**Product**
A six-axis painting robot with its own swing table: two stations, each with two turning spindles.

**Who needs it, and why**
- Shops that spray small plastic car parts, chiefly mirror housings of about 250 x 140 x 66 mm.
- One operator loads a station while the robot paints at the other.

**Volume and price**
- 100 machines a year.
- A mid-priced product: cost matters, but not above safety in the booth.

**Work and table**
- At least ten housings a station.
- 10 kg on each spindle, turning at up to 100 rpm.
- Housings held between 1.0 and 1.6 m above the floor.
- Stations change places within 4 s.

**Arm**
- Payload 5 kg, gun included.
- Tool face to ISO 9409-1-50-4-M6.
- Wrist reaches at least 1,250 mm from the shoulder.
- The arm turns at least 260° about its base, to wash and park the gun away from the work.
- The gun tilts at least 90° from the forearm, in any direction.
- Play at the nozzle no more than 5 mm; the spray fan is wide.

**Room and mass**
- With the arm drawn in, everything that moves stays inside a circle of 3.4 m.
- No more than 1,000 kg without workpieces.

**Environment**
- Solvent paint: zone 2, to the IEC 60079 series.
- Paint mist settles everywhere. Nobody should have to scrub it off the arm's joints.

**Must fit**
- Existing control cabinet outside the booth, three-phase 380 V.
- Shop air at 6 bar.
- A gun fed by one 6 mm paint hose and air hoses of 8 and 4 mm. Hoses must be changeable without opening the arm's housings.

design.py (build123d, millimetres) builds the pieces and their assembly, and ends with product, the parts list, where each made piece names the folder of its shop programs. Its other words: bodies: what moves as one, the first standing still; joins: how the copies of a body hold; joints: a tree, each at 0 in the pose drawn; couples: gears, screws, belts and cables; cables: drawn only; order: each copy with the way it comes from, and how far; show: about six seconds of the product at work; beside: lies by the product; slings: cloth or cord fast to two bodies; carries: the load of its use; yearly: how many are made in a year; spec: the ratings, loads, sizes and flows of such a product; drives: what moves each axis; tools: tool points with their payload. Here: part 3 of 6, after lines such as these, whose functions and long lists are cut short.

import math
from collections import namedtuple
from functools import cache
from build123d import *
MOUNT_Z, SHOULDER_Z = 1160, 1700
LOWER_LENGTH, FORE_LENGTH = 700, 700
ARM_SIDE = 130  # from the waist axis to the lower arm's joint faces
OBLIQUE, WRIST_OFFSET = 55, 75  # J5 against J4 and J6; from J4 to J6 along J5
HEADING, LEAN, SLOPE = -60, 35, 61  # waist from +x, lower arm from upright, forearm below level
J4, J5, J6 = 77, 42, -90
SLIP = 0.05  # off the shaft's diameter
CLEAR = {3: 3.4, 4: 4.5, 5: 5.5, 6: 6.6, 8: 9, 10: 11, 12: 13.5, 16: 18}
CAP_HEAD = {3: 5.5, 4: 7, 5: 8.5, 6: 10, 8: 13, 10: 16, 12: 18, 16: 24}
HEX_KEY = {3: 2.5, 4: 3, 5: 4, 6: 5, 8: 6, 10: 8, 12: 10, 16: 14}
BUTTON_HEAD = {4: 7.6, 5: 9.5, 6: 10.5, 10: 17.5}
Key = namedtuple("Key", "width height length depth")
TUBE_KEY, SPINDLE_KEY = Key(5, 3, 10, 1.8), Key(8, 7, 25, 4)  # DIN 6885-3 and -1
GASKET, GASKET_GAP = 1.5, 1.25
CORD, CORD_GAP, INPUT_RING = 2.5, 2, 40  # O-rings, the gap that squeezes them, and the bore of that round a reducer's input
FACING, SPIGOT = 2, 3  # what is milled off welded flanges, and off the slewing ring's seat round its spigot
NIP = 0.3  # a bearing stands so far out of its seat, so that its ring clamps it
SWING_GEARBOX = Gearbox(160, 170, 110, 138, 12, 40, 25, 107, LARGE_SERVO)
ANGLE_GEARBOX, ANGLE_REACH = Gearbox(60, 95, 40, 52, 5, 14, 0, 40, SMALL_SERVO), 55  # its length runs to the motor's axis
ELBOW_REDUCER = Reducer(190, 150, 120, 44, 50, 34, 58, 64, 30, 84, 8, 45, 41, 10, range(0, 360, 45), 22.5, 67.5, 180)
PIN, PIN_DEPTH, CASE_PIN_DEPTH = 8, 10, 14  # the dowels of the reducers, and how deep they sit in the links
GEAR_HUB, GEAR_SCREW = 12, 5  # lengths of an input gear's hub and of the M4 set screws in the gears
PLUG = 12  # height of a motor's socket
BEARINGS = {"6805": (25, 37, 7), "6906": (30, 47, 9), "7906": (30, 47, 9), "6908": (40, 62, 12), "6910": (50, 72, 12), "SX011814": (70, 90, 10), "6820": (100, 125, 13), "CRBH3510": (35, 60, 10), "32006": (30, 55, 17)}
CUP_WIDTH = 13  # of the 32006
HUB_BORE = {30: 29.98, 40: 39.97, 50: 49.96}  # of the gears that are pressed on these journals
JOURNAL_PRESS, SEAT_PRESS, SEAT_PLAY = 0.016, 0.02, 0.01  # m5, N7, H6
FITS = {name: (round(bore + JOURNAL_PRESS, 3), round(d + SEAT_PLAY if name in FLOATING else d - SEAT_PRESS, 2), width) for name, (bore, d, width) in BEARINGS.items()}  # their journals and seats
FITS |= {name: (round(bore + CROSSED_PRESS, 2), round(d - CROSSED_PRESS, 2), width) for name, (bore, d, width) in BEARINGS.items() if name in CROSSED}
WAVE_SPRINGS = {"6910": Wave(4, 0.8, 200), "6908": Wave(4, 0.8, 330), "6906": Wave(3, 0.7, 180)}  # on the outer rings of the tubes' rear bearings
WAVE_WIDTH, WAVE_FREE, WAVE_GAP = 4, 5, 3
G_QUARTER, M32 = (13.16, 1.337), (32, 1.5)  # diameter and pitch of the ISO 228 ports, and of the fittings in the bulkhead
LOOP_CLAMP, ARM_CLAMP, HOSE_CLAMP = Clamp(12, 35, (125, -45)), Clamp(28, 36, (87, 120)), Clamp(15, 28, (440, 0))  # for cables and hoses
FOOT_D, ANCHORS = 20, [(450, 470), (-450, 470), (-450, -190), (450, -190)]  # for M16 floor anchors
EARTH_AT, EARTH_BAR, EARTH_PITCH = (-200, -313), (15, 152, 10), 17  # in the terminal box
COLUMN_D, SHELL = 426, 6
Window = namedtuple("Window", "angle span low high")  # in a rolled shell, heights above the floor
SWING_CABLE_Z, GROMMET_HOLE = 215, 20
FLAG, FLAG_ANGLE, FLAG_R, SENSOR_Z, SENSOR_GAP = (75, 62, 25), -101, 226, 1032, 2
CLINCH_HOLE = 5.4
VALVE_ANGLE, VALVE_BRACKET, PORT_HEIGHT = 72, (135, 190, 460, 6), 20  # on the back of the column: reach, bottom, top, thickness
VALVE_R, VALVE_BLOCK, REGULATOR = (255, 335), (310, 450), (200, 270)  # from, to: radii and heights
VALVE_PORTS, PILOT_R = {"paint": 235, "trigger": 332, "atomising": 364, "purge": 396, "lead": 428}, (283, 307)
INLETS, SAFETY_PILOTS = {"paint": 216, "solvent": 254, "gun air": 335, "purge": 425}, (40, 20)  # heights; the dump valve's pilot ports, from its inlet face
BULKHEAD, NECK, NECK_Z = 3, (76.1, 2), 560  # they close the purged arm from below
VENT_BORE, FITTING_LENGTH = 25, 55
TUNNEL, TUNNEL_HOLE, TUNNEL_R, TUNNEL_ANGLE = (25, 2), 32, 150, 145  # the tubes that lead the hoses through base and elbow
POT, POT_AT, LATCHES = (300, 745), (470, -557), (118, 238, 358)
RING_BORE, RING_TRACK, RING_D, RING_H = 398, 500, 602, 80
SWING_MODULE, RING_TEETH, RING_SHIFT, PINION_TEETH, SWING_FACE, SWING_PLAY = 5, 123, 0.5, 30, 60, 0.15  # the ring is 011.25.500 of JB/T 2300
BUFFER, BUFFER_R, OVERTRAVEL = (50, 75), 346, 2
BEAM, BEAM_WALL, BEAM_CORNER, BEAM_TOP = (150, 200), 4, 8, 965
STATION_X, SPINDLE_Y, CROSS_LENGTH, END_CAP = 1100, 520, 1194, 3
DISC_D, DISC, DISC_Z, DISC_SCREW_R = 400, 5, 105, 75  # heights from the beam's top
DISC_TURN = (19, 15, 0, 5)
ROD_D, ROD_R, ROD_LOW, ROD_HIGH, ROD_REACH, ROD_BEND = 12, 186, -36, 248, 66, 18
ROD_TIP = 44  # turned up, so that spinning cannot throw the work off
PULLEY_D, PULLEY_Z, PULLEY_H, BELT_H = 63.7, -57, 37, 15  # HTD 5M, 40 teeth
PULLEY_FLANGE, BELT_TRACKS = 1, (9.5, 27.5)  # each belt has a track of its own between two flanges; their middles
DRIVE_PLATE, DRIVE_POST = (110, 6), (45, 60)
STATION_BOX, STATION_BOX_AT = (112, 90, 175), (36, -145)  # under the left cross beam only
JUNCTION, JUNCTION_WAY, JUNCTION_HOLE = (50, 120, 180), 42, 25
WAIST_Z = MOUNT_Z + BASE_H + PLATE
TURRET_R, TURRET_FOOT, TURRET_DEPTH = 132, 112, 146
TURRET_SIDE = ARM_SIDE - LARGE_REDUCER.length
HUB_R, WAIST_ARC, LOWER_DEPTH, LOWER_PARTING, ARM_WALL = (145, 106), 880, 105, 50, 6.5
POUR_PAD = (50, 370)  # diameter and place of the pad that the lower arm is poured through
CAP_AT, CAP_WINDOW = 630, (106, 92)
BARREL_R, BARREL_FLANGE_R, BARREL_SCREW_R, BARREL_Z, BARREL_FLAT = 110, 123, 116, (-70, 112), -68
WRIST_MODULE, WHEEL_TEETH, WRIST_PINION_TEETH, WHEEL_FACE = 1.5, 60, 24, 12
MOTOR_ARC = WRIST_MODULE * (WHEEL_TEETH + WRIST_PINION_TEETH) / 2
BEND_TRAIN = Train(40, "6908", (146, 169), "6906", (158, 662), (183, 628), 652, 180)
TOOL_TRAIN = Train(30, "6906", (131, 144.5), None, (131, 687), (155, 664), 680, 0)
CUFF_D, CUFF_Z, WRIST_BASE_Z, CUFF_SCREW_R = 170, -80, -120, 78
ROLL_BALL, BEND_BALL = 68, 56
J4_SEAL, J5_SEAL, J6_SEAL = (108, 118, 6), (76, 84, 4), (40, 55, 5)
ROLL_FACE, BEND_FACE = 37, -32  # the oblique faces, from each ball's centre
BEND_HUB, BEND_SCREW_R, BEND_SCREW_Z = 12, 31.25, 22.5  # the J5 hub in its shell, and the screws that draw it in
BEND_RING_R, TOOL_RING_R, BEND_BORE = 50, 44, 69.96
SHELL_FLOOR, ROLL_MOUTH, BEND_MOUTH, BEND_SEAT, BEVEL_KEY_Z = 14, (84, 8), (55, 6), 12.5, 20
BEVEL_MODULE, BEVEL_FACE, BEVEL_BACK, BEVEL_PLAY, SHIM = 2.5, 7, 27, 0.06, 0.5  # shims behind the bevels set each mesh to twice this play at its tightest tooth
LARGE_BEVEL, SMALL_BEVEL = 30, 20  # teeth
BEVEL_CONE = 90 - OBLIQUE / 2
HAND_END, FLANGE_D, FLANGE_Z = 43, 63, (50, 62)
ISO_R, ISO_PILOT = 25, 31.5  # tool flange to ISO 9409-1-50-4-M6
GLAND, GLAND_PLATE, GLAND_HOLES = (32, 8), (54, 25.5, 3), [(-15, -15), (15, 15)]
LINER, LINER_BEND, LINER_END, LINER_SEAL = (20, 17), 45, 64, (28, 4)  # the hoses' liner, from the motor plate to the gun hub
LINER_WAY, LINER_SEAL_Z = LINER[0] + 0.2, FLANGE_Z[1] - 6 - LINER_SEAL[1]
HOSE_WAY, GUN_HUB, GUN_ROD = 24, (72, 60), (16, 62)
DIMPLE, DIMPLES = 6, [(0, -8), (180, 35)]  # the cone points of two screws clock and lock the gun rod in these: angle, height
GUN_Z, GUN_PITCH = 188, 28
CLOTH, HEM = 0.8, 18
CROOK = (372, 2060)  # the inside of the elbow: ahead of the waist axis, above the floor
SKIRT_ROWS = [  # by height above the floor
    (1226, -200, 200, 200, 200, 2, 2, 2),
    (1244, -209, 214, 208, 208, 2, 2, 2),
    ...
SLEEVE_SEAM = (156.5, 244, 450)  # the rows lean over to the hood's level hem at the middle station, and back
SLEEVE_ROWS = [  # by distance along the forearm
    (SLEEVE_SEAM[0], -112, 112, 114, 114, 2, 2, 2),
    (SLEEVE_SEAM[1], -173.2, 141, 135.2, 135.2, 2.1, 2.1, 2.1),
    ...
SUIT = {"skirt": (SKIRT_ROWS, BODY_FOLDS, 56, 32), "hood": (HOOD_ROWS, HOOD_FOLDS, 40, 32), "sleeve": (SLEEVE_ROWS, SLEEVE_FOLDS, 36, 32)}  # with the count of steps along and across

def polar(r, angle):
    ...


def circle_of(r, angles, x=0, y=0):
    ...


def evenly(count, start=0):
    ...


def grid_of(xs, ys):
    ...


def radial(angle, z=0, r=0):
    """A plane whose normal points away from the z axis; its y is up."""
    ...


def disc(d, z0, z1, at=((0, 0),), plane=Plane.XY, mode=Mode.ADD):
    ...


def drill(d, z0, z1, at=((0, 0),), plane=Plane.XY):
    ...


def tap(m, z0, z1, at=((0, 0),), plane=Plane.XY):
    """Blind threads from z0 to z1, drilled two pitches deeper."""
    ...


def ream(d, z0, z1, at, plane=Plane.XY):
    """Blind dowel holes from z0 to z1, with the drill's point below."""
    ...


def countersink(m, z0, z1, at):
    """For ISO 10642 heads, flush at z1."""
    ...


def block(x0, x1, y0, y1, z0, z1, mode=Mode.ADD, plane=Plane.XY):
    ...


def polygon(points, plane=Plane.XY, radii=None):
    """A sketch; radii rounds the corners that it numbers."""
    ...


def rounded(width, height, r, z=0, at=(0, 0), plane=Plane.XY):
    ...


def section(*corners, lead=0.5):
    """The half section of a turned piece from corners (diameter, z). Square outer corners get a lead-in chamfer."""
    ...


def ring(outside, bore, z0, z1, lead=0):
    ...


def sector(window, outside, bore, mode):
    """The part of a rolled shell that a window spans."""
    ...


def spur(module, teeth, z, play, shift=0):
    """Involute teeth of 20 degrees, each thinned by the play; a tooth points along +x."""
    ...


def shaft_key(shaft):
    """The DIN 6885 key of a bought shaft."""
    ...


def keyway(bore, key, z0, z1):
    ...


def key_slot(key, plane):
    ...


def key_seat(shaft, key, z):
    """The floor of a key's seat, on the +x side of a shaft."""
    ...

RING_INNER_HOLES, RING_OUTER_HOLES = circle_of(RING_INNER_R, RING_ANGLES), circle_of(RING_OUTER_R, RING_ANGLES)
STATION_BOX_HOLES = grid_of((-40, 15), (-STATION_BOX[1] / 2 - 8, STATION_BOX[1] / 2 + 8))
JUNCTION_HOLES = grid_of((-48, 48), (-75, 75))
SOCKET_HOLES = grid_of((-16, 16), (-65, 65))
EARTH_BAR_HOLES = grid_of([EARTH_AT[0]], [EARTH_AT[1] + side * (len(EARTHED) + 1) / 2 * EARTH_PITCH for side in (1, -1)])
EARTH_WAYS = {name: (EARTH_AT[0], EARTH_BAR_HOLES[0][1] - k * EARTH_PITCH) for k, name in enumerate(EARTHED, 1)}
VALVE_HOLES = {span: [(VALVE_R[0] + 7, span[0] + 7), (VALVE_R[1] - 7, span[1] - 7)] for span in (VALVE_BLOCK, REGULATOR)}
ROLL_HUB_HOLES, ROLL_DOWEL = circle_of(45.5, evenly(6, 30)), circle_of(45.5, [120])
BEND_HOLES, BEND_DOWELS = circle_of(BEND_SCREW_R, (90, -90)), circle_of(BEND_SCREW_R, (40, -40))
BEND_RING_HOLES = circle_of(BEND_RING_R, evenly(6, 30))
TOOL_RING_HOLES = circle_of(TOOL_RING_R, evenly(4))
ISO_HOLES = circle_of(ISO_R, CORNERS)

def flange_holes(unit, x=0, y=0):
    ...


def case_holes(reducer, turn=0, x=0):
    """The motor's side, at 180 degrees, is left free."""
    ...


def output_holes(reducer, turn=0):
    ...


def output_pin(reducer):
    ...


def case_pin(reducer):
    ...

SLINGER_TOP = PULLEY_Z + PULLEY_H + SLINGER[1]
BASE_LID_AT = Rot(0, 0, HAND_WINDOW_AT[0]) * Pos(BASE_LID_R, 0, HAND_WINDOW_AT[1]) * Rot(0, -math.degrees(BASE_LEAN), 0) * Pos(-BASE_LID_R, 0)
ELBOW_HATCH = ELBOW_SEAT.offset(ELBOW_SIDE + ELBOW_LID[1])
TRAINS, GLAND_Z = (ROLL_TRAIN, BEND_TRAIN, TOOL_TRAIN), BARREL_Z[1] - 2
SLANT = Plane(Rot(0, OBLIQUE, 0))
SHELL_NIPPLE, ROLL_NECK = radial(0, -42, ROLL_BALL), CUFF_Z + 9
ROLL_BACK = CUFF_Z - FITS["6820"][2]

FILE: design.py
def ball_section(r, *corners):
    """Like section, for a piece that ends in a half ball about the origin; the corners run from its equator to the axis."""
    way = -math.copysign(1, corners[0][1])
    with BuildSketch(Plane.XZ) as sketch:
        with BuildLine():
            ThreePointArc((0, way * r), polar(r, way * 45), (r, 0))
            Polyline((r, 0), *[(d / 2, z) for d, z in corners], (0, way * r))
        make_face()
    return sketch.sketch


def make_roll_shell(milled=True):
    _, seat, width = FITS["SX011814"]
    neck, back, journal = ROLL_NECK, ROLL_BACK + NIP, FITS["6820"][0]
    with BuildPart() as part:
        revolve(ball_section(ROLL_BALL, (2 * ROLL_BALL, neck + 22), (144, neck + 3), (144, neck), (journal, neck),
                             (journal, back + 0.5), (journal - 1, back), (83, back), (82, back + 0.5), (82, SHELL_FLOOR), (0, SHELL_FLOOR)))
        if milled:
            split(bisect_by=SLANT.offset(ROLL_FACE - NIP), keep=Keep.BOTTOM)
            drill(seat, ROLL_FACE - width, ROLL_FACE, plane=SLANT)
            drill(*ROLL_MOUTH, ROLL_FACE, plane=SLANT)
            tap(3, ROLL_FACE, ROLL_FACE - 6, BEND_RING_HOLES, SLANT)
            tap(4, back, back + 10, ROLL_HUB_HOLES)
            ream(4, back, back + 8, ROLL_DOWEL)
            tap(6, 0, -7, plane=SHELL_NIPPLE)
            drill(5, 0, -28, plane=SHELL_NIPPLE)
    return part.part


def make_roll_sleeve():
    """The hardened and ground track of the J4 seal."""
    with BuildPart() as part:
        revolve(ring(J4_SEAL[0], BEARINGS["6820"][0] - SEAT_PRESS, CUFF_Z, ROLL_NECK, lead=0.5))
    return part.part


def make_bend_ring():
    with BuildPart() as part:
        revolve(ring(2 * BEND_BALL, J5_SEAL[1], ROLL_FACE, ROLL_FACE + 5, lead=0.5))
        countersink(3, ROLL_FACE, ROLL_FACE + 5, BEND_RING_HOLES)
    return part.part


def make_seal_sleeve():
    """The hardened and ground track of the J5 seal."""
    with BuildPart() as part:
        revolve(ring(J5_SEAL[0], BEARINGS["SX011814"][0] - SEAT_PRESS, ROLL_FACE, WRIST_OFFSET + BEND_FACE, lead=0.5))
    return part.part


def make_bend_shell(milled=True):
    """Two dowels clock it before the press begins and carry J5's torque; two screws draw it against the sleeve and the J5 bearing."""
    (_, seat, width), end = FITS["CRBH3510"], HAND_END - NIP
    with BuildPart() as part:
        revolve(ball_section(BEND_BALL, (2 * BEND_BALL, end - 0.5), (2 * BEND_BALL - 1, end), (seat + 1, end), (seat, end - 0.5), (seat, HAND_END - width), (J6_SEAL[1], HAND_END - width),
                             (J6_SEAL[1], -SHELL_FLOOR), (0, -SHELL_FLOOR)))
        if milled:
            split(bisect_by=SLANT.offset(BEND_FACE), keep=Keep.TOP)
            drill(BEND_BORE, BEND_FACE, BEND_FACE + BEND_SEAT, plane=SLANT)
            drill(BEND_MOUTH[0], BEND_FACE, -BEND_MOUTH[1], plane=SLANT)
            tap(4, HAND_END, HAND_END - 8, TOOL_RING_HOLES)
            drill(4 + SLIP, BEND_FACE, BEND_FACE + BEND_SEAT + 17, BEND_DOWELS, SLANT)
            drill(CLEAR[4], BEND_FACE, BEND_SCREW_Z, BEND_HOLES, SLANT)
            drill(8, BEND_SCREW_Z, 2 * BEND_BALL, BEND_HOLES, SLANT)
    return part.part


def make_tool_ring():
    with BuildPart() as part:
        revolve(ring(2 * BEND_BALL, J6_SEAL[1], HAND_END, HAND_END + 6, lead=0.5))
        countersink(4, HAND_END, HAND_END + 6, TOOL_RING_HOLES)
    return part.part


def make_tool_spacer():
    """Between the last bevel's shim and the inner ring of the J6 bearing."""
    with BuildPart() as part:
        revolve(ring(J6_SEAL[0], TOOL_TRAIN.d + 2 * SLIP, BEVEL_BACK, HAND_END - BEARINGS["CRBH3510"][2], lead=0.3))
    return part.part


def make_tool_flange():
    """Its neck is the hardened and ground track of the J6 seal."""
    (z0, z1), d, (journal, _, width), neck = FLANGE_Z, TOOL_TRAIN.d, FITS["CRBH3510"], J6_SEAL[0]
    step = HAND_END - width + NIP
    with BuildPart() as part:
        revolve(section((HOSE_WAY, 13), (d + JOURNAL_PRESS, 13), (d + JOURNAL_PRESS, step), (journal, step), (journal, HAND_END), (neck, HAND_END), (neck, z0), (FLANGE_D, z0), (FLANGE_D, z1),
                        (ISO_PILOT, z1), (ISO_PILOT, z1 - 6), (LINER_SEAL[0], z1 - 6), (LINER_SEAL[0], LINER_SEAL_Z), (HOSE_WAY, LINER_SEAL_Z)))
        extrude(key_slot(TUBE_KEY, key_seat(d, TUBE_KEY, BEVEL_KEY_Z)), TUBE_KEY.height, mode=Mode.SUBTRACT)
        drill(6, z0, z1, ISO_HOLES + [(ISO_R, 0)])
    return part.part


def make_idler_tube():
    """The land in its bore guides the liner between its two bends, clear of the gears."""
    d, a, b = FITS["7906"][0], BEVEL_BACK + FITS["7906"][2], WRIST_OFFSET - BEVEL_BACK - FITS["7906"][2]
    land = [(HOSE_WAY, b + 16), (LINER_WAY, b + 6), (LINER_WAY, a - 6), (HOSE_WAY, a - 16)]
    with BuildPart() as part:
        revolve(section((HOSE_WAY, 13), (d, 13), (d, a), (d + 2, a), (d + 2, b), (d, b), (d, WRIST_OFFSET - 13), (HOSE_WAY, WRIST_OFFSET - 13), *land))
        for z in (BEVEL_KEY_Z, WRIST_OFFSET - BEVEL_KEY_Z):
            extrude(key_slot(TUBE_KEY, key_seat(TOOL_TRAIN.d, TUBE_KEY, z)), TUBE_KEY.height, mode=Mode.SUBTRACT)
    return part.part


def bevel_heel(teeth):
    """The plane square to the pitch line at a gap's outer end: x across the gap, y up the tooth. The apex is the origin."""
    cos, sin = polar(1, BEVEL_CONE)
    r = BEVEL_MODULE * teeth / 2
    return Plane((r, 0, -r * cos / sin), x_dir=(0, 1, 0), z_dir=(sin, 0, -cos))

def bevel_gap(teeth):
    """Flank, round root and flank of a gap at its outer end: the involute of the back cone, 20 degree stub teeth."""
    m, pressure = BEVEL_MODULE, math.radians(20)
    pitch = m * teeth / 2 / math.cos(math.radians(BEVEL_CONE))

    def flank(height):
        roll = math.acos(pitch * math.cos(pressure) / (pitch + height))
        half = (math.pi * m / 2 + BEVEL_PLAY) / (2 * pitch) + math.tan(roll) - roll - math.tan(pressure) + pressure
        return Vector((pitch + height) * math.sin(half), (pitch + height) * math.cos(half) - pitch)

    right = Edge.make_three_point_arc(flank(0.95 * m), flank(0), flank(-0.72 * m))
    left = Edge.make_three_point_arc(*[Vector(-p.X, p.Y) for p in (right @ 1, flank(0), right @ 0)])
    return [bevel_heel(teeth) * edge for edge in (right, Edge.make_tangent_arc(right @ 1, right % 1, left @ 0), left)]


def bevel(teeth, back, bore, cut):
    """A straight bevel gear whose teeth face +z; back: the corners of its hub, from the outside in."""
    heel = bevel_heel(teeth)
    toe = 1 - BEVEL_FACE / heel.origin.length
    tip, root = heel.origin + heel.y_dir * 0.8 * BEVEL_MODULE, heel.origin - heel.y_dir * 1.6 * BEVEL_MODULE
    rim = [(2 * p.X, p.Z) for p in (root * toe, tip * toe, tip)]
    edges = bevel_gap(teeth)
    gap = Wire([*edges, Edge.make_line(edges[-1] @ 1, edges[0] @ 0)])
    space = Solid.make_loft([gap.transform_geometry(Matrix([[k, 0, 0, 0], [0, k, 0, 0], [0, 0, k, 0]])) for k in (toe - 0.03, 1.18)], ruled=True)
    with BuildPart() as part:
        revolve(section((bore, rim[0][1]), *rim, (rim[-1][0], back[0][1]), *back, lead=0.3))
        if cut:
            with PolarLocations(0, teeth):
                add(space, mode=Mode.SUBTRACT)
    return part.part


@cache
def make_tool_bevel(teeth=True):
    bore = HUB_BORE[TOOL_TRAIN.d]
    with BuildPart() as part:
        add(bevel(SMALL_BEVEL, [(34, 1 - BEVEL_BACK), (34, SHIM - BEVEL_BACK), (bore, SHIM - BEVEL_BACK)], bore, teeth))
        if teeth:
            keyway(TOOL_TRAIN.d, TUBE_KEY, -BEVEL_BACK, 0)
    return part.part


def make_bend_drive_bevel(teeth=True):
    (_, seat, width), bore = FITS["6906"], HUB_BORE[BEND_TRAIN.d]
    end, floor = BEND_TRAIN.shoulders[1] + FITS["6908"][2] + SHIM - FORE_LENGTH, -BEVEL_BACK - width
    with BuildPart() as part:
        add(bevel(LARGE_BEVEL, [(58, -33), (58, end + 2), (46, end + 2), (46, end), (bore, end), (bore, floor), (seat, floor), (seat, -BEVEL_BACK), (55, -BEVEL_BACK)], 55, teeth))
        if teeth:
            keyway(BEND_TRAIN.d, TUBE_KEY, end, floor)
    return part.part


def make_bend_bevel(teeth=True):
    """Its hub is the J5 journal; the idler runs inside it, in two angular contact bearings back to back."""
    (_, seat, width), journal = FITS["7906"], FITS["SX011814"][0]
    near, far, end = -BEVEL_BACK, BEVEL_BACK - WRIST_OFFSET, -WRIST_OFFSET - BEND_FACE - BEND_HUB
    with BuildPart() as part:
        add(bevel(LARGE_BEVEL, [(journal, near), (journal, end), (55, end), (55, far), (seat, far), (seat, far + width), (43, far + width), (43, near - width), (seat, near - width), (seat, near), (55, near)], 55, teeth))
        if teeth:
            tap(4, end, end + 9, BEND_HOLES)
            ream(4, end, end + 8, BEND_DOWELS)
    return part.part


HUB_END = FLANGE_Z[1] + GUN_HUB[1]
HUB_SLOT, HUB_SLOT_Z = Key(20, 0, 38, 0), FLANGE_Z[1] + 24  # the hoses leave through it


def make_gun_hub():
    z0, pilot = FLANGE_Z[1], ISO_PILOT - SLIP
    with BuildPart() as part:
        revolve(section((HOSE_WAY, z0 - 4), (pilot, z0 - 4), (pilot, z0), (GUN_HUB[0], z0), (GUN_HUB[0], HUB_END), (GUN_ROD[0], HUB_END), (GUN_ROD[0], HUB_END - 17), (HOSE_WAY, HUB_END - 17)))
        extrude(key_slot(HUB_SLOT, radial(90, HUB_SLOT_Z)), GUN_HUB[0], both=True, mode=Mode.SUBTRACT)
        drill(CLEAR[6], z0, HUB_END, ISO_HOLES)
        drill(11, z0 + 40, HUB_END, ISO_HOLES)
        drill(6.05, z0, z0 + 10, [(ISO_R, 0)])
        drill(6, 0, GUN_HUB[0], plane=radial(0, HUB_END - 8))
    return part.part


def make_gun_rod():
    d, length = GUN_ROD
    with BuildPart() as part:
        revolve(section((0, -16), (d - SLIP, -16), (d - SLIP, 0), (24, 0), (24, 5), (d - SLIP, 5), (d - SLIP, length - 16), (0, length - 16)))
        for angle, z in DIMPLES:
            side = radial(angle, z, (d - SLIP) / 2)
            drill(2, 0, -4, plane=side)
            with Locations(side):
                Cone(0, DIMPLE / 2, DIMPLE / 2, align=(Align.CENTER, Align.CENTER, Align.MAX), mode=Mode.SUBTRACT)
    return part.part


# ======== The suit: three sections, each a near and a far panel sewn together along the arm's middle plane


def row_at(rows, station):
    """The row at a station, on a curve through the given rows that never overshoots them."""
    rates = [[(v - u) / (b[0] - a[0]) for u, v in zip(a, b)] for a, b in zip(rows, rows[1:])]
    slopes = [rates[0], *([2 * p * q / (p + q) if p * q > 0 else 0 for p, q in zip(a, b)] for a, b in zip(rates, rates[1:])), rates[-1]]
    k = max(i for i in range(len(rows) - 1) if rows[i][0] <= station)
    step = rows[k + 1][0] - rows[k][0]
    t = (station - rows[k][0]) / step
    return [(1 + 2 * t) * (1 - t) ** 2 * a + t * (1 - t) ** 2 * step * p + t * t * (3 - 2 * t) * b + t * t * (t - 1) * step * q for a, b, p, q in zip(rows[k], rows[k + 1], slopes[k], slopes[k + 1])]


def fold_height(folds, x, y):
    """How far the folds lift the cloth at a place: each is a ridge with a furrow under it."""
    total = 0
    for (x0, y0), (x1, y1), width, height in folds:
        length = math.hypot(x1 - x0, y1 - y0)
        along = ((x - x0) * (x1 - x0) + (y - y0) * (y1 - y0)) / length**2
        across = ((y - y0) * (x1 - x0) - (x - x0) * (y1 - y0)) / length / width
        if 0 < along < 1:
            total += 1.65 * height * math.sin(math.pi * along) * across * math.exp(-across * across / 2)
    return total


def cloth_net(name, side):
    """Points on the outside and on the inside of a panel, station by station; side is 1 for the near panel, -1 for the far one."""
    rows, folds, count, across = SUIT[name]
    count, across = (count, across) if side > 0 else (count * 3 // 4, 16)
    net, ways = [], []
    for k in range(count + 1):
        station, first, second, near, far, full_first, full_second, full_far = row_at(rows, rows[0][0] + (rows[-1][0] - rows[0][0]) * k / count)
        origin, way = (Vector(*CROOK), Vector(*polar(1, 180 - station))) if name == "hood" else (Vector(0, station), Vector(1, 0))
        if name == "sleeve":
            start, seam, end = SLEEVE_SEAM
            way = Vector(*polar(1, (SLOPE - 90) * max(0, min((station - start) / (seam - start), (end - station) / (end - seam)))))
        middle, half, depth, loose = origin + way * (first + second) / 2, (second - first) / 2, near if side > 0 else far, min(1, k / 3, (count - k) / 3)
        line = []
        for c, s in circle_of(1, [180 * i / across for i in range(across + 1)]):
            power = full_far if side < 0 else full_second if c > 0 else full_first
            reach = (abs(c) ** power + abs(s) ** power) ** (-1 / power)
            u, v = half * c * reach, depth * s * reach
            spot = middle + way * u
            lift = 1 + loose * min(1, 2 * s) * fold_height(folds, spot.X, spot.Y) / math.hypot(u, v)
            line.append([u * lift, v * lift])
        for run in (line[: across // 2], line[: across // 2 : -1]):  # each panel narrows from its seams, so that it leaves its form
            for a, b in zip(run, run[1:]):
                b[0] = math.copysign(min(abs(b[0]), abs(a[0]) - 0.03 * abs(b[1] - a[1])), b[0])
        net.append([middle + way * u + Vector(0, 0, side * v) for u, v in line])
        ways.append(way * math.copysign(1, half))

    def behind(k, i):
        along, round_it = net[min(k + 1, count)][i] - net[max(k - 1, 0)][i], net[k][min(i + 1, across)] - net[k][max(i - 1, 0)]
        normal, flat = along.cross(round_it).normalized(), ways[k].cross(Vector(0, 0, side)).cross(round_it).normalized()
        inward = ways[k] * (1 if i else -1) if i in (0, across) else flat if k in (0, count) else normal * math.copysign(1, normal.dot(flat))
        return net[k][i] + inward * (CLOTH / abs(inward.dot(normal)))

    return net, [[behind(k, i) for i in range(across + 1)] for k in range(count + 1)]


def creased(loops, turn):
    """A solid through closed loops that turn back at a point, with flat creases for the cloth's soft folds"""
    faces = [Face(Wire.make_polygon(loop)) for loop in (loops[0], loops[-1])]
    for low, high in zip(loops, loops[1:]):
        for i in range(len(low)):
            a, b, c, d = low[i - 1], low[i], high[i], high[i - 1]
            faces += [Face(Wire.make_polygon(corners)) for corners in (((a, b, c), (a, c, d)) if i < turn else ((a, b, d), (b, c, d)))]
    return Solid(Shell(faces))


def suit_panel(name, side):
    loops = [outside + inside[::-1] for outside, inside in zip(*cloth_net(name, side))]
    with BuildPart() as part:
        add(creased(loops, len(loops[0]) // 2), clean=False)
    return part.part


def make_near_skirt():
    return suit_panel("skirt", 1)


def make_far_skirt():
    return suit_panel("skirt", -1)


def make_near_hood():
    return suit_panel("hood", 1)


def make_far_hood():
    return suit_panel("hood", -1)


def make_near_sleeve():
    return suit_panel("sleeve", 1)


def make_far_sleeve():
    return suit_panel("sleeve", -1)




def octagon(across, z):
    with BuildSketch(Plane.XY.offset(z)) as sketch:
        RegularPolygon(across / 2, 8, major_radius=False, rotation=22.5)
    return sketch.sketch


def hexagon(across, z, plane=Plane.XY):
    with BuildSketch(plane.offset(z)) as sketch:
        RegularPolygon(across / 2, 6, major_radius=False)
    return sketch.sketch


@cache
def make_screw(name):
    standard, size = name.split(" M")
    m, length = map(int, size.split("x"))
    top = {"ISO4762": m, "ISO7380": 0.55 * m}.get(standard, 0)
    with BuildPart() as part:
        if standard == "ISO4027":
            revolve(section((0, 0), (m, 0), (m, 3 * m / 8 - length), (m / 4, -length), (0, -length), lead=0))
        else:
            disc(m, -length, 0)
        if standard == "ISO4762":
            disc(CAP_HEAD[m], 0, top)
        elif standard == "ISO7380":
            revolve(section((0, 0), (BUTTON_HEAD[m], 0), (BUTTON_HEAD[m], 0.3 * top), (m, top), (0, top), lead=0))
        elif standard == "ISO10642":
            revolve(section((0, 0), (2.24 * m, 0), (m, -0.62 * m), (0, -0.62 * m), lead=0))
        extrude(hexagon(HEX_KEY[m] if standard == "ISO4762" else m / 2, top), -0.45 * m, mode=Mode.SUBTRACT)
    return part.part


@cache
def make_nut(m, across, height, collar=0):
    with BuildPart() as part:
        extrude(hexagon(across, 0), height)
        disc(across - 1, 0, height + collar)
        drill(m, 0, height + collar)
    return part.part


@cache
def make_dowel(d, length):
    with BuildPart() as part:
        revolve(ring(d, 0, 0, length, lead=0.5))
    return part.part


@cache
def make_o_ring(bore):
    with BuildPart() as part:
        Torus((bore + CORD) / 2, CORD / 2)
    return part.part


@cache
def make_grease_nipple():
    with BuildPart() as part:
        extrude(hexagon(7, 0), 3)
        disc(6, -6, 0)
        drill(2, 1, 3)
    return part.part


@cache
def make_key(key):
    with BuildPart() as part:
        extrude(key_slot(key, Plane.XY), key.height)
    return part.part


@cache
def make_race(name, outer):
    """One ring of a bearing; the inner one carries the rolling elements as a band, which runs in a groove of the outer one unless the rollers are tapered."""
    bore, d, width = BEARINGS[name]
    tapered, band = name == "32006", (0.2 * width, 0.8 * width)
    inner, rim, track = (bore + (d - bore) * share for share in (0.3, 0.7, 0.7 if tapered else 0.82))
    with BuildPart() as part:
        if outer:
            revolve(ring(d, rim, 0, CUP_WIDTH if tapered else width, lead=0.3))
            if not tapered:
                drill(track, band[0] - SLIP, band[1] + SLIP)
        else:
            revolve(ring(inner, bore, 0, width, lead=0.3))
            revolve(ring(track - 0.06, inner, *band))
    return part.part


def make_wave_spring(bearing):
    """Its crests stand a little higher than the gap that they press in."""
    (waves, strip, _), r = WAVE_SPRINGS[bearing], BEARINGS[bearing][1] / 2 - 0.25
    rise = (WAVE_GAP + NIP - strip) / 2
    rims = [Edge.make_spline([Vector(*polar(radius, a), (WAVE_GAP + side * strip) / 2 + polar(rise, waves * a)[0]) for a in evenly(8 * waves)], periodic=True, parameters=list(range(8 * waves + 1)))
            for radius, side in ((r, -1), (r, 1), (r - WAVE_WIDTH, 1), (r - WAVE_WIDTH, -1))]
    with BuildPart() as part:
        add(Solid(Shell([Face.make_surface_from_curves(a, b) for a, b in zip(rims, rims[1:] + rims[:1])])))
    return part.part


@cache
def make_seal(shaft, d, width):
    with BuildPart() as part:
        revolve(section((shaft - 0.2, 0), (shaft + 2, 0), (shaft + 3, width - 1.5), (d - 2.5, width - 1.5), (d - 2.5, 0), (d + 0.25, 0), (d + 0.25, width), (shaft + 1, width), lead=0))
    return part.part


def square_flange(servo, z0, z1, plane=Plane.XY):
    half, corner = servo.frame / 2, servo.frame / 2 - servo.corner
    extrude(polygon([(a * u, a * v) for a in (1, -1) for u, v in [(half, -corner), (half, corner), (corner, half), (-corner, half)]], plane.offset(z0)), z1 - z0)


def keyed_shaft(d, z0, z1):
    key = shaft_key(d)
    disc(d, z0, z1)
    extrude(key_slot(key, key_seat(d, key, z1 - 1 - key.length / 2)), key.height)


def plug_at(servo):
    """The middle of a motor's angled socket, which takes power, brake and encoder in one cable."""
    return Vector(servo.frame / 2 + PLUG / 2, 0, 12 - servo.stator)


@cache
def make_stator(servo):
    plug = plug_at(servo)
    with BuildPart() as part:
        square_flange(servo, -servo.flange, 0)
        extrude(octagon(servo.frame - 1, -servo.stator), servo.stator - servo.flange)
        revolve(ring(servo.pilot - SLIP, 0, -1, 3, lead=0.5))
        block(servo.frame / 2 - 1, plug.X + PLUG / 2, -8, 8, plug.Z - 12, plug.Z + 12)
        drill(servo.shaft + SLIP, -servo.stator, 3)
        drill(0.55 * servo.frame + 1, 10 - servo.stator, -servo.flange - 8)
        drill(CLEAR[servo.screw], -servo.flange, 0, flange_holes(servo))
    return part.part


@cache
def make_rotor(servo):
    with BuildPart() as part:
        keyed_shaft(servo.shaft, -servo.stator - servo.brake - 8, servo.reach)
        disc(0.55 * servo.frame, 10.1 - servo.stator, -servo.flange - 8.1)  # magnets
        disc(0.6 * servo.frame, -servo.stator - 7, -servo.stator - 2)  # brake disc
    return part.part


@cache
def make_brake(servo):
    with BuildPart() as part:
        extrude(octagon(servo.frame - 1, -servo.stator), -servo.brake)
        drill(servo.shaft + 1, -servo.stator, -servo.stator - servo.brake)
        drill(0.6 * servo.frame + 2, -servo.stator, -servo.stator - 7.3)
    return part.part


@cache
def make_encoder(servo):
    z = -servo.stator - servo.brake
    with BuildPart() as part:
        revolve(section((servo.shaft + 1, z), (0.8 * servo.frame, z), (0.75 * servo.frame, z - servo.encoder), (0, z - servo.encoder), (0, z - 10), (servo.shaft + 1, z - 10), lead=0))
    return part.part


@cache
def make_gearbox_case(box):
    servo, back = box.servo, -box.length
    with BuildPart() as part:
        disc(box.d, back + 3 * servo.screw, 0)
        square_flange(servo, back, back + 3 * servo.screw)
        revolve(ring(box.pilot - SLIP, 0, -1, SPIGOT, lead=0.5))
        drill(box.shaft + SLIP, back, SPIGOT)
        drill(0.6 * box.d, back, -0.3 * box.length)
        drill(servo.pilot, back, back + 4)
        drill(box.screw, 0, -2.4 * box.screw, flange_holes(box))
        drill(servo.screw, back, back + 3 * servo.screw, flange_holes(servo))
    return part.part


@cache
def make_gearbox_output(box):
    with BuildPart() as part:
        keyed_shaft(box.shaft, -0.4 * box.length, box.reach)
        disc(1.25 * box.shaft, SPIGOT + SLIP, box.collar)
        if box is SWING_GEARBOX:
            drill(10, box.reach, box.reach - 24)
        disc(0.6 * box.d - 1, box.servo.reach - 12 - box.length, -0.3 * box.length - 0.1)  # planets and their carriers
        drill(box.servo.shaft + 13, -box.length, box.servo.reach + 2 - box.length)
    return part.part


def input_of(box):
    """The face of a gearbox that takes the motor."""
    return Pos(0, ANGLE_REACH, -box.length) * Rot(90, 0, 0) * Rot(0, 0, 90) if box is ANGLE_GEARBOX else Pos(0, 0, -box.length)


@cache
def make_angle_gearbox_case(box):
    servo, half, back = box.servo, box.d / 2, Plane(input_of(box))
    with BuildPart() as part:
        disc(box.d, half - box.length, 0)
        block(-half - 1, half + 1, -half - 1, ANGLE_REACH - 3 * servo.screw, -box.length - half, half - box.length)
        square_flange(servo, 0, 3 * servo.screw, back)
        revolve(ring(box.pilot - SLIP, 0, -1, 3, lead=0.5))
        drill(box.shaft + SLIP, -box.length, 3)
        drill(49, -box.length - 5, -22)
        drill(0.6 * box.d, 0, ANGLE_REACH, plane=back)
        drill(servo.pilot, 0, 4, plane=back)
        drill(box.screw, 0, -2.4 * box.screw, flange_holes(box))
        drill(servo.screw, 0, 3 * servo.screw, flange_holes(servo), back)
    return part.part


@cache
def make_angle_gearbox_output(box):
    with BuildPart() as part:
        keyed_shaft(box.shaft, -30, box.reach)
        disc(47.6, -box.length, -22.1)  # bevel stage, planets and their carriers
    return part.part


def gear_screw(gear):
    """Where the set screw in a gear's hub meets the motor's shaft."""
    return radial(90, gear.low + GEAR_HUB / 2, gear.bore / 2)


@cache
def make_input_gear(gear):
    """The sun or input gear that comes with a reducer. It slides on the motor's keyed shaft, H7/h6, so that no force goes through the motor; a sunk set screw keeps it there."""
    with BuildPart() as part:
        revolve(ring(*gear, lead=0.5))
        keyway(gear.bore, shaft_key(gear.bore), gear.low, gear.high)
        drill(4, -1, gear.d / 2, plane=gear_screw(gear))
    return part.part


@cache
def make_reducer_case(reducer, from_back=False):
    """z = 0 at the motor's side. The waist's reducer takes all its screws from that side."""
    r, room = reducer, 2 * reducer.offset - reducer.pinion
    with BuildPart() as part:
        revolve(section((r.bore, -3), (r.pilot - SLIP, -3), (r.pilot - SLIP, 0), (r.d, 0), (r.d, r.flange), (r.body, r.flange), (r.body, r.length - 3), (r.output + 2 * SLIP, r.length - 3),
                        (r.output + 2 * SLIP, r.flange - 4), (room, r.flange - 4), (room, 4), (r.bore, 4)))
        drill(r.pinion + 2, 0, r.flange - 8, [(-r.offset, 0)])
        drill(r.case_screw if from_back else CLEAR[r.case_screw], 0, r.flange, case_holes(r))
        drill(PIN, 0, r.flange, case_pin(r))
        if from_back:
            drill(CAP_HEAD[r.output_screw] + 1, 0, 4, output_holes(r, HEADING))
    return part.part


OUTPUT_GRIP = 40


@cache
def make_reducer_output(reducer, from_back=False):
    r, gear = reducer, 2 * reducer.offset - reducer.pinion - 1
    with BuildPart() as part:
        revolve(section((r.bore, 5), (gear, 5), (gear, r.flange - 3.9), (r.output, r.flange - 3.9), (r.output, r.length), (r.pilot - SLIP, r.length), (r.pilot - SLIP, r.length + 3), (r.bore, r.length + 3)))
        drill(PIN + SLIP, r.length - PIN_DEPTH - 1, r.length, output_pin(r))
        if from_back:
            drill(CLEAR[r.output_screw], 0, r.length, output_holes(r))
            drill(CAP_HEAD[r.output_screw] + 1, 0, r.length - OUTPUT_GRIP, output_holes(r))
        else:
            drill(r.output_screw, r.length - 20, r.length, output_holes(r))
    return part.part


def make_slewing_inner_ring():
    with BuildPart() as part:
        revolve(ring(RING_TRACK - 2 * SLIP, RING_BORE, 0, RING_H - 10, lead=1))
        drill(CLEAR[16], 0, RING_H, RING_INNER_HOLES)
    return part.part


def make_slewing_gear_ring():
    with BuildPart() as part:
        extrude(spur(SWING_MODULE, RING_TEETH, 10, SWING_PLAY, RING_SHIFT), SWING_FACE)
        disc(RING_D, 10, RING_H)
        drill(RING_TRACK, 0, RING_H)
        drill(16, RING_H - 32, RING_H, RING_OUTER_HOLES)
    return part.part


PULLEY_SCREW = radial(90, BELT_TRACKS[0])  # sunk under the lower belt


@cache
def make_pulley(bore, set_screw=False):
    with BuildPart() as part:
        revolve(ring(PULLEY_D, bore, 0, PULLEY_H, lead=0.5))
        for z in (0, (PULLEY_H - PULLEY_FLANGE) / 2, PULLEY_H - PULLEY_FLANGE):
            revolve(ring(PULLEY_D + 6, PULLEY_D - 4, z, z + PULLEY_FLANGE))
        keyway(bore, shaft_key(bore), 0, PULLEY_H)
        if set_screw:
            drill(5, 0, PULLEY_D, plane=PULLEY_SCREW)
    return part.part


@cache
def make_belt():
    with BuildPart() as part:
        with BuildSketch():
            with Locations((0, SPINDLE_Y / 2)):
                SlotCenterToCenter(SPINDLE_Y, PULLEY_D + 5, rotation=90)
                SlotCenterToCenter(SPINDLE_Y, PULLEY_D, rotation=90, mode=Mode.SUBTRACT)
        extrude(amount=BELT_H)
    return part.part


@cache
def make_earth_brush():
    """A spring in its holder presses the carbon on the slinger."""
    with BuildPart() as part:
        extrude(hexagon(10, 0), SLINGER_TOP + 3)
        disc(6, SLINGER_TOP, 12)
    return part.part


@cache
def make_levelling_foot():
    with BuildPart() as part:
        revolve(section((0, 0), (100, 0), (100, 8), (40, 22), (FOOT_D, 22), (FOOT_D, 85), (0, 85), lead=0))
    return part.part


@cache
def make_socket():
    """Heavy-duty connector, size 24B, with its hood's locking pegs."""
    with BuildPart() as part:
        extrude(rounded(43, 140, 4), 4)
        extrude(rounded(34, 111, 3, -20), 48)
        extrude(rounded(28, 105, 2, 14), 14, mode=Mode.SUBTRACT)
        disc(6, -21, 21, [(-35, 18), (35, 18)], Plane.YZ)
        drill(CLEAR[4], 0, 4, SOCKET_HOLES)
    return part.part


def make_earth_bar():
    (x, y), (width, length, height) = EARTH_AT, EARTH_BAR
    with BuildPart() as part:
        block(x - width / 2, x + width / 2, y - length / 2, y + length / 2, 0, height)
        drill(CLEAR[6], 0, height, EARTH_BAR_HOLES)
        drill(5, 0, height, EARTH_WAYS.values())
    return part.part


def manifold(span, outlets, inlets, pilot_z):
    """Push-in outlets face the column, G1/4 inlets for the booth's supplies face away from it, and the pilot ports face the other unit."""
    (r0, r1), (low, high) = VALVE_R, span
    block(r0, r1, low, high, 0, 2 * PORT_HEIGHT - 5)
    disc(14, r0 - 12, r0, grid_of([VALVE_PORTS[name] for name in outlets], [PORT_HEIGHT]), Plane.YZ)
    mouths = grid_of([INLETS[name] for name in inlets], [PORT_HEIGHT])
    disc(22, r1, r1 + 12, mouths, Plane.YZ)
    drill(G_QUARTER[0], r1, r1 + 12, mouths, Plane.YZ)
    disc(9, -pilot_z - 8, 8 - pilot_z, grid_of(PILOT_R, [PORT_HEIGHT]), Plane.XZ)
    drill(CLEAR[5], 0, 2 * PORT_HEIGHT, VALVE_HOLES[span])


def make_valve_block():
    """Five valves: purge, with an inlet of its own; trigger, atomising air, and the pilots of the paint regulator and of its flush valve."""
    low, high = VALVE_BLOCK
    with BuildPart() as part:
        manifold(VALVE_BLOCK, ("trigger", "atomising", "purge", "lead"), ("gun air", "purge"), low)
        for z in range(low + 6, high - 6, 26):
            block(VALVE_R[0] + 15, VALVE_R[1] - 15, z, z + 24, PORT_HEIGHT, 70)
    return part.part


def make_paint_regulator():
    low, high = REGULATOR
    with BuildPart() as part:
        manifold(REGULATOR, ["paint"], ("paint", "solvent"), high)
        disc(56, PORT_HEIGHT, 60, [(sum(VALVE_R) / 2, (low + high) / 2)])
    return part.part


def in_line():
    """The ends of a unit that screws into an inlet: a G1/4 stud, and a G1/4 port for the booth's hose."""
    disc(G_QUARTER[0], -10, 0)
    extrude(hexagon(19, 0), 8)
    drill(11.5, 44, 56)


def make_dump_valve():
    """Without current its spring shuts off the gun air, and vents the valves behind it and both pilot ports."""
    with BuildPart() as part:
        block(-15, 15, -13, 13, 8, 56)
        block(15, 50, -11, 11, 17, 47)  # coil
        disc(9, 0, -21, grid_of([0], SAFETY_PILOTS), Plane.XZ)
        disc(12, 0, -33, [(0, 32)], Plane.YZ)  # silencer
        in_line()
    return part.part


@cache
def make_shut_off_valve():
    """A spring closes it unless the dump valve's air holds it open."""
    with BuildPart() as part:
        disc(26, 8, 56)
        disc(9, 0, -21, [(0, SAFETY_PILOTS[1])], Plane.XZ)
        in_line()
    return part.part


def make_purge_regulator():
    with BuildPart() as part:
        block(-18, 18, -16, 16, 8, 56)
        disc(28, 0, -48, [(0, 32)], Plane.XZ)
        in_line()
    return part.part


@cache
def make_spacer(m, across, length):
    with BuildPart() as part:
        extrude(hexagon(across, 0), length)
        disc(m, -m - 2, 0)
        drill(m, length - 2 * m - 1, length)
    return part.part


@cache
def make_drive_post():
    with BuildPart() as part:
        extrude(hexagon(10, 0), DRIVE_POST[1])
        drill(6, 0, DRIVE_POST[1])
    return part.part


def tie(patch, seam):
    foot = Vector(*patch, -4)
    with BuildPart() as part:
        disc(40, -5, 0, [patch])
        disc(4, 0, (seam - foot).length, plane=Plane(foot, z_dir=seam - foot))
        with Locations(seam):
            Sphere(3)
    return part.part


def make_suit_tie():
    """Hooked to the lower arm's pouring pad, and sewn to the suit where its four upper panels meet."""
    return tie((POUR_PAD[1], 0), Vector(SKIRT_ROWS[-1][1] + 3.2, CROOK[1] - SHOULDER_Z - 1.9, -ARM_SIDE).rotate(Axis.Z, LEAN - 90))


@cache
def skirt_knot():
    spot = cloth_net("skirt", 1)[1][17][15]
    return Vector(spot.X, SHOULDER_Z - spot.Y, TURRET_SIDE + 2.9 - spot.Z)


def make_skirt_tie():
    """Hooked to the turret under the shoulder; it takes the skirt round with the waist. The suit's earth lead snaps on a stud where it is sewn."""
    return tie((0, 205), skirt_knot())


def make_hem_band():
    z, _, r, *_ = SKIRT_ROWS[0]
    with BuildPart() as part:
        revolve(ring(2 * r + 1, 2 * r - 3, z - HEM, z))
    return part.part


def make_cuff_band():
    with BuildPart() as part:
        revolve(ring(CUFF_D + 3, CUFF_D - 0.2, SLEEVE_ROWS[-1][0], FORE_LENGTH + CUFF_Z))
    return part.part


@cache
def make_clamp(clamp):
    with BuildPart() as part:
        disc(6, -10, clamp.height)
        disc(clamp.bore + 6, -6, 6, [(0, clamp.height)], Plane.XZ)
        drill(clamp.bore, -6, 6, [(0, clamp.height)], Plane.XZ)
    return part.part


def make_elbow_clamp():
    """Squeezed in the elbow housing's bore, it grips the harness ahead of the wrist motors' plugs. Three slots let the purge by."""
    d = ELBOW_REDUCER.pilot
    with BuildPart() as part:
        revolve(section((ARM_CLAMP.bore, -12), (d + 0.8, -12), (d + 0.8, 0), (d + 6, 0), (d + 6, 2), (ARM_CLAMP.bore, 2)))
        for angle in evenly(3):
            sector(Window(angle, 90, -12, 2), d - 5, ARM_CLAMP.bore + 5, Mode.SUBTRACT)
    return part.part


LINER_FLARE = (LINER[0] - LINER[1]) / 2
LINER_LEAD = LINER_BEND * math.tan(math.radians(OBLIQUE / 2))


def make_hose_liner():
    """One unbroken convoluted tube that shuts the hoses off from the gears."""
    floor = GLAND_Z + GLAND[1]
    with BuildPart() as part:
        revolve(ring(*LINER, floor - 1, FORE_LENGTH - LINER_LEAD))
        revolve(ring(GLAND[0] - 0.5, LINER[1], floor - LINER_FLARE, floor))
    return part.part


def liner_bend(along, aslant):
    """From a distance down the z axis, round the origin, to a distance along the oblique axis."""
    with BuildPart() as part:
        with BuildSketch(Plane.XY.offset(-LINER_LEAD)):
            Circle(LINER[0] / 2)
            Circle(LINER[1] / 2, mode=Mode.SUBTRACT)
        revolve(axis=Axis((LINER_BEND, 0, -LINER_LEAD), (0, 1, 0)), revolution_arc=OBLIQUE)
        for plane, z0, z1 in [(SLANT, LINER_LEAD, aslant)] + [(Plane.XY, -along, -LINER_LEAD)] * (along > LINER_LEAD):
            disc(LINER[0], z0, z1, plane=plane)
            drill(LINER[1], z0, z1, plane=plane)
    return part.part


def make_roll_liner():
    return liner_bend(LINER_LEAD, WRIST_OFFSET / 2)


def make_bend_liner():
    return liner_bend(LINER_END, WRIST_OFFSET / 2)


def make_hose_gland():
    """At its free length; the gland plate squeezes it by 19% against the liner's flare and round the tunnel."""
    with BuildPart() as part:
        revolve(ring(GLAND[0] + 0.4, TUNNEL[0] - 0.3, 0, GLAND[1]))
    return part.part


def make_cable_transit():
    """The neck squeezes its ribs by a fifth."""
    bore = NECK[0] - 2 * NECK[1]
    with BuildPart() as part:
        disc(bore - 4, 0, 30)
        disc(NECK[0] + 4, -4, 0)
        for z in (6, 15, 24):
            disc(bore + 1, z, z + 3)
        for name, lane in LANES.items():
            spot = lane_of(name)[3][1]
            drill(lane.d, -4, 30, [(spot.X, spot.Y)])
    return part.part


@cache
def make_pressure_switch():
    with BuildPart() as part:
        disc(36, -FITTING_LENGTH, 0)
        disc(16, 0, 13)
        drill(10, -20, 13)
    return part.part


@cache
def make_purge_vent():
    with BuildPart() as part:
        disc(50, -FITTING_LENGTH, 0)
        disc(M32[0], 0, 13)
        drill(VENT_BORE, -40, 13)
        drill(VENT_BORE - 3, -25, 25, plane=radial(0, -25))
    return part.part


def make_cable_gland():
    """It closes round the cable once the plug has passed the bulkhead's hole."""
    with BuildPart() as part:
        extrude(hexagon(41, 0), -20)
        disc(M32[0], 0, 13)
        drill(11, -20, 13)
    return part.part


def make_station_box():
    width, length, height = STATION_BOX
    with BuildPart() as part:
        extrude(rounded(width, length, 4), -height)
        extrude(rounded(width, length + 30, 4), -3)
        extrude(rounded(width - 5, length - 5, 2), 3 - height, mode=Mode.SUBTRACT)
        disc(20, -height - 35, -height, [(width / 2 - 16, 0)])  # blanked gland
        drill(CLEAR[4], -3, 0, STATION_BOX_HOLES)
    return part.part


@cache
def make_clinch_nut():
    with BuildPart() as part:
        revolve(section((4, -0.9), (CLINCH_HOLE, -0.9), (CLINCH_HOLE, 0), (7.9, 0), (7.9, 2), (4, 2), lead=0))
    return part.part


@cache
def make_washer(bore, d, t):
    with BuildPart() as part:
        revolve(ring(d, bore, 0, t))
    return part.part


def make_purge_fitting():
    """Its bore of 4 mm is the orifice that sets the purge's flow."""
    with BuildPart() as part:
        extrude(hexagon(13, 0), 8)
        disc(13, 8, 18)
        disc(5, -5, 0)
        drill(4, 2, 18)
        drill(5, -8, 8, plane=radial(90, 4))
    return part.part


@cache
def make_stop_buffer():
    d, height = BUFFER
    with BuildPart() as part:
        revolve(section((0, -14), (10, -14), (10, 0), (d, 0), (d, height), (0, height), lead=1))
    return part.part


def rubber_bush(hole, bore):
    with BuildPart() as part:
        revolve(section((bore, -9), (hole + 0.3, -9), (hole + 0.3, 0), (hole + 6, 0), (hole + 6, 3), (bore, 3)))
    return part.part


@cache
def make_cable_bush():
    return rubber_bush(GROMMET_HOLE, 11)


@cache
def make_junction_bush():
    return rubber_bush(JUNCTION_HOLE, 19)


@cache
def make_tunnel_bush():
    """Seals round a tunnel, and its lip covers the tube's edge."""
    with BuildPart() as part:
        add(rubber_bush(TUNNEL_HOLE, 20))
        drill(TUNNEL[0] - 0.6, -9, 0)
    return part.part


@cache
def make_swing_sensor():
    with BuildPart() as part:
        disc(12, -35, FLAG_R - COLUMN_D / 2 - SENSOR_GAP)
        extrude(hexagon(17, 0), 4)
    return part.part


@cache
def make_junction_box():
    depth, width, height = JUNCTION
    with BuildPart() as part:
        extrude(rounded(width, height, 5), depth)
        extrude(rounded(width - 8, height - 50, 5, 3), depth - 6, mode=Mode.SUBTRACT)
        drill(JUNCTION_HOLE + 7, 0, 3, [(JUNCTION_WAY, 0)])
        block(JUNCTION_WAY - 12, JUNCTION_WAY + 12, -40, 40, depth - 20, depth - 2)  # terminals
        drill(CLEAR[4], 0, depth, JUNCTION_HOLES)
        drill(10, 11, depth, JUNCTION_HOLES)
        for side in (-1, 1):  # blanking plugs
            disc(24, side * width / 2, side * (width / 2 + 6), [(-68, depth / 2), (2, depth / 2)], Plane.YZ)
    return part.part


GUN = Plane(Pos(0, 0, GUN_Z) * Rot(90 - GUN_PITCH, 0, 0))  # z is the way it sprays
GUN_PORTS, GUN_PORT_Y = [(27, GUN_Z - k) for k in (2, 14, 26)], 32
GUN_EARTH = (26, 12, GUN_Z - 33)

GUN_ELBOW = (-56, -18, GUN_Z + 14, GUN_Z - 24)


def make_gun_body():
    end = HUB_END + GUN_ROD[1] - 16
    with BuildPart() as part:
        extrude(rounded(38, 38, 5, -40, plane=GUN), 76)
        block(-15, 15, -16, 16, end - 18, GUN_Z - 8)
        block(15, 34, -8, GUN_PORT_Y - 10, GUN_Z - 33, GUN_Z + 5)
        disc(10, 10 - GUN_PORT_Y, -GUN_PORT_Y, GUN_PORTS, Plane.XZ)
        drill(GUN_ROD[0], end - 30, end)
        drill(6, 0, 20, plane=radial(180, end - 11))
        drill(4, GUN_EARTH[2], GUN_EARTH[2] + 10, [GUN_EARTH[:2]])
    return part.part


def make_air_cap():
    with BuildPart() as part:
        disc(40, 36, 56, plane=GUN)
        disc(30, 56, 62, plane=GUN)
        for x in (-11, 11):
            block(x - 4, x + 4, -5, 5, 62, 72, plane=GUN)  # horns
        drill(1.2, 36, 62, plane=GUN)
    return part.part


def make_needle_knob():
    with BuildPart() as part:
        disc(34, -40, -56, plane=GUN)
        disc(20, -56, -72, plane=GUN)
    return part.part


def make_gun_elbow():
    """The paint's return port on the gun's side, closed by a cap nut."""
    x, y, low, high = GUN_ELBOW
    with BuildPart() as part:
        extrude(Plane.YZ * Pos(y, low) * hexagon(19, -19), -10)
        disc(14, x - 9, -19, [(y, low)], Plane.YZ)
        disc(12, high, low, [(x, y)])
        disc(28, -y - 9, 12 - y, [(x, high)], Plane.XZ)
        drill(16, 4 - y, 12 - y, [(x, high)], Plane.XZ)
    return part.part


MIRROR_RIM = [(5, 125), (-45, 108), (-68, 50), (-64, -30), (-42, -105), (-5, -125), (38, -108), (62, -40), (70, 45), (48, 102)]
MIRROR_DEPTH, MIRROR_EYE = 66, 32


@cache
def make_mirror_housing():
    """The workpiece: a shell on z = 0 with a socket that drops over a rod's tip."""

    def shell(wall):
        turns = (0, 20, 40, 58, 72, 84)
        return Solid.make_loft([Wire(Edge.make_spline([Vector(x * c * (1 - wall / 68), y * c * (1 - wall / 125), (MIRROR_DEPTH - wall) * s) for x, y in MIRROR_RIM], periodic=True)) for c, s in circle_of(1, turns)])

    with BuildPart() as part:
        add(shell(0))
        add(shell(3), mode=Mode.SUBTRACT)
        extrude(polygon([(ROD_TIP - 22, MIRROR_EYE - 9), (ROD_TIP + 3, MIRROR_EYE - 9), (ROD_TIP + 3, MIRROR_DEPTH - 7), (ROD_TIP - 22, MIRROR_DEPTH - 3)], Plane.YZ), 9, both=True)
        drill(ROD_D + 0.3, 22 - ROD_TIP, -ROD_TIP, [(0, MIRROR_EYE)], Plane.XZ)
    return part.part


def make_paint_pot():
    d, height = POT
    with BuildPart() as part:
        revolve(section((0, 0), (d, 0), (d, height - 12), (d - 3, height - 12), (d - 3, 3), (0, 3), lead=0))
        for angle in LATCHES:  # toggle latches
            latch = radial(angle, height, d / 2)
            block(-13, 13, -150, -125, -1, 8, plane=latch)
            extrude(rounded(22, 88, 9, 7, (0, -118), latch), 32)
            extrude(rounded(26, 70, 12, 8, (0, -65), latch), 4)
            extrude(rounded(18, 36, 8, 8, (0, -52), latch), 4, mode=Mode.SUBTRACT)
    return part.part


def make_paint_pot_lid():
    d, height = POT
    with BuildPart() as part:
        revolve(section((d, height - 62), (d + 12, height - 62), (d + 12, height), (146, height), (146, height - 12), (d, height - 12), lead=2))
        drill(20, height - 12, height, circle_of(108, evenly(4, 55)))
        for angle in LATCHES:  # their keepers
            block(-5, 5, -48, -39, 0, 13, plane=radial(angle, height, d / 2 + 1))
    return part.part



FLIP, UPRIGHT = Rot(180, 0, 0), Rot(90, 0, 0)
BASE = Pos(0, 0, MOUNT_Z)
BASE_HATCH = BASE * BASE_LID_AT
WAIST = Pos(0, 0, WAIST_Z)
ARM = Rot(0, 0, HEADING)
TURRET = ARM * Pos(0, -TURRET_SIDE, SHOULDER_Z) * Rot(-90, 0, 0)
SHOULDER = TURRET * FLIP * Rot(0, 0, 90)
LOWER = ARM * Pos(0, -ARM_SIDE, SHOULDER_Z) * UPRIGHT * Rot(0, 0, 90 - LEAN)
ELBOW = LOWER * Pos(LOWER_LENGTH, 0, 0) * FLIP
FORE = ARM * Pos(0, 0, SHOULDER_Z) * Rot(0, LEAN, 0) * Pos(0, 0, LOWER_LENGTH) * Rot(0, 90 + SLOPE - LEAN, 0)
WRIST = FORE * Pos(0, 0, FORE_LENGTH)
ROLL = WRIST * Rot(0, 0, J4)
KNUCKLE = ROLL * SLANT.location
BEND = KNUCKLE * Rot(0, 0, J5)
HAND = BEND * Pos(0, 0, WRIST_OFFSET) * Rot(0, -OBLIQUE, 0)
TOOL = HAND * Rot(0, 0, J6)
IDLER = BEND * Rot(0, 0, J6 + 180 / SMALL_BEVEL)
TUBE_TURNS = (J4, J4 + J5 + 180 / LARGE_BEVEL, J4 + J5 + J6)
TUBES = [FORE * Rot(0, 0, turn) for turn in TUBE_TURNS]
PINION_TURNS = [train.motor + 180 + 180 / WRIST_PINION_TEETH - (turn - train.motor) * WHEEL_TEETH / WRIST_PINION_TEETH for train, turn in zip(TRAINS, TUBE_TURNS)]
PINION_AXES = [FORE * Pos(*polar(MOTOR_ARC, train.motor)) for train in TRAINS]
TURRET_COVER = TURRET * Pos(0, 0, TURRET_DEPTH + GASKET_GAP)
SHOULDER_DOME = LOWER * Pos(0, 0, LOWER_DEPTH + GASKET_GAP)
MOTOR_CAP = SHOULDER_DOME * Pos(CAP_AT, 0, 0)
REAR_COVER = FORE * Pos(0, 0, BARREL_Z[0] - GASKET_GAP) * Rot(0, 180, 0)
ELBOW_COVER = FORE * ELBOW_HATCH.location * Pos(0, 0, GASKET_GAP)
UNDER = Pos(0, 0, -(GASKET + GASKET_GAP) / 2)

HALVES = [Rot(0, 0, 0), Rot(0, 0, 180)]
STATIONS = [half * Pos(STATION_X, 0, BEAM_TOP) for half in HALVES]
SEATS = [station * Pos(0, y, 0) for station in STATIONS for y in (-SPINDLE_Y, SPINDLE_Y)]
SPINDLES = [Pos(seat.position) * Rot(0, 0, turn) for seat, turn in zip(SEATS, DISC_TURN)]
RODS = [spindle * Rot(0, 0, a) * Pos(ROD_R, 0, DISC_Z + DISC) for spindle in SPINDLES for a in evenly(6)]
ON_ROD = radial(0, ROD_HIGH, ROD_REACH - MIRROR_EYE).location
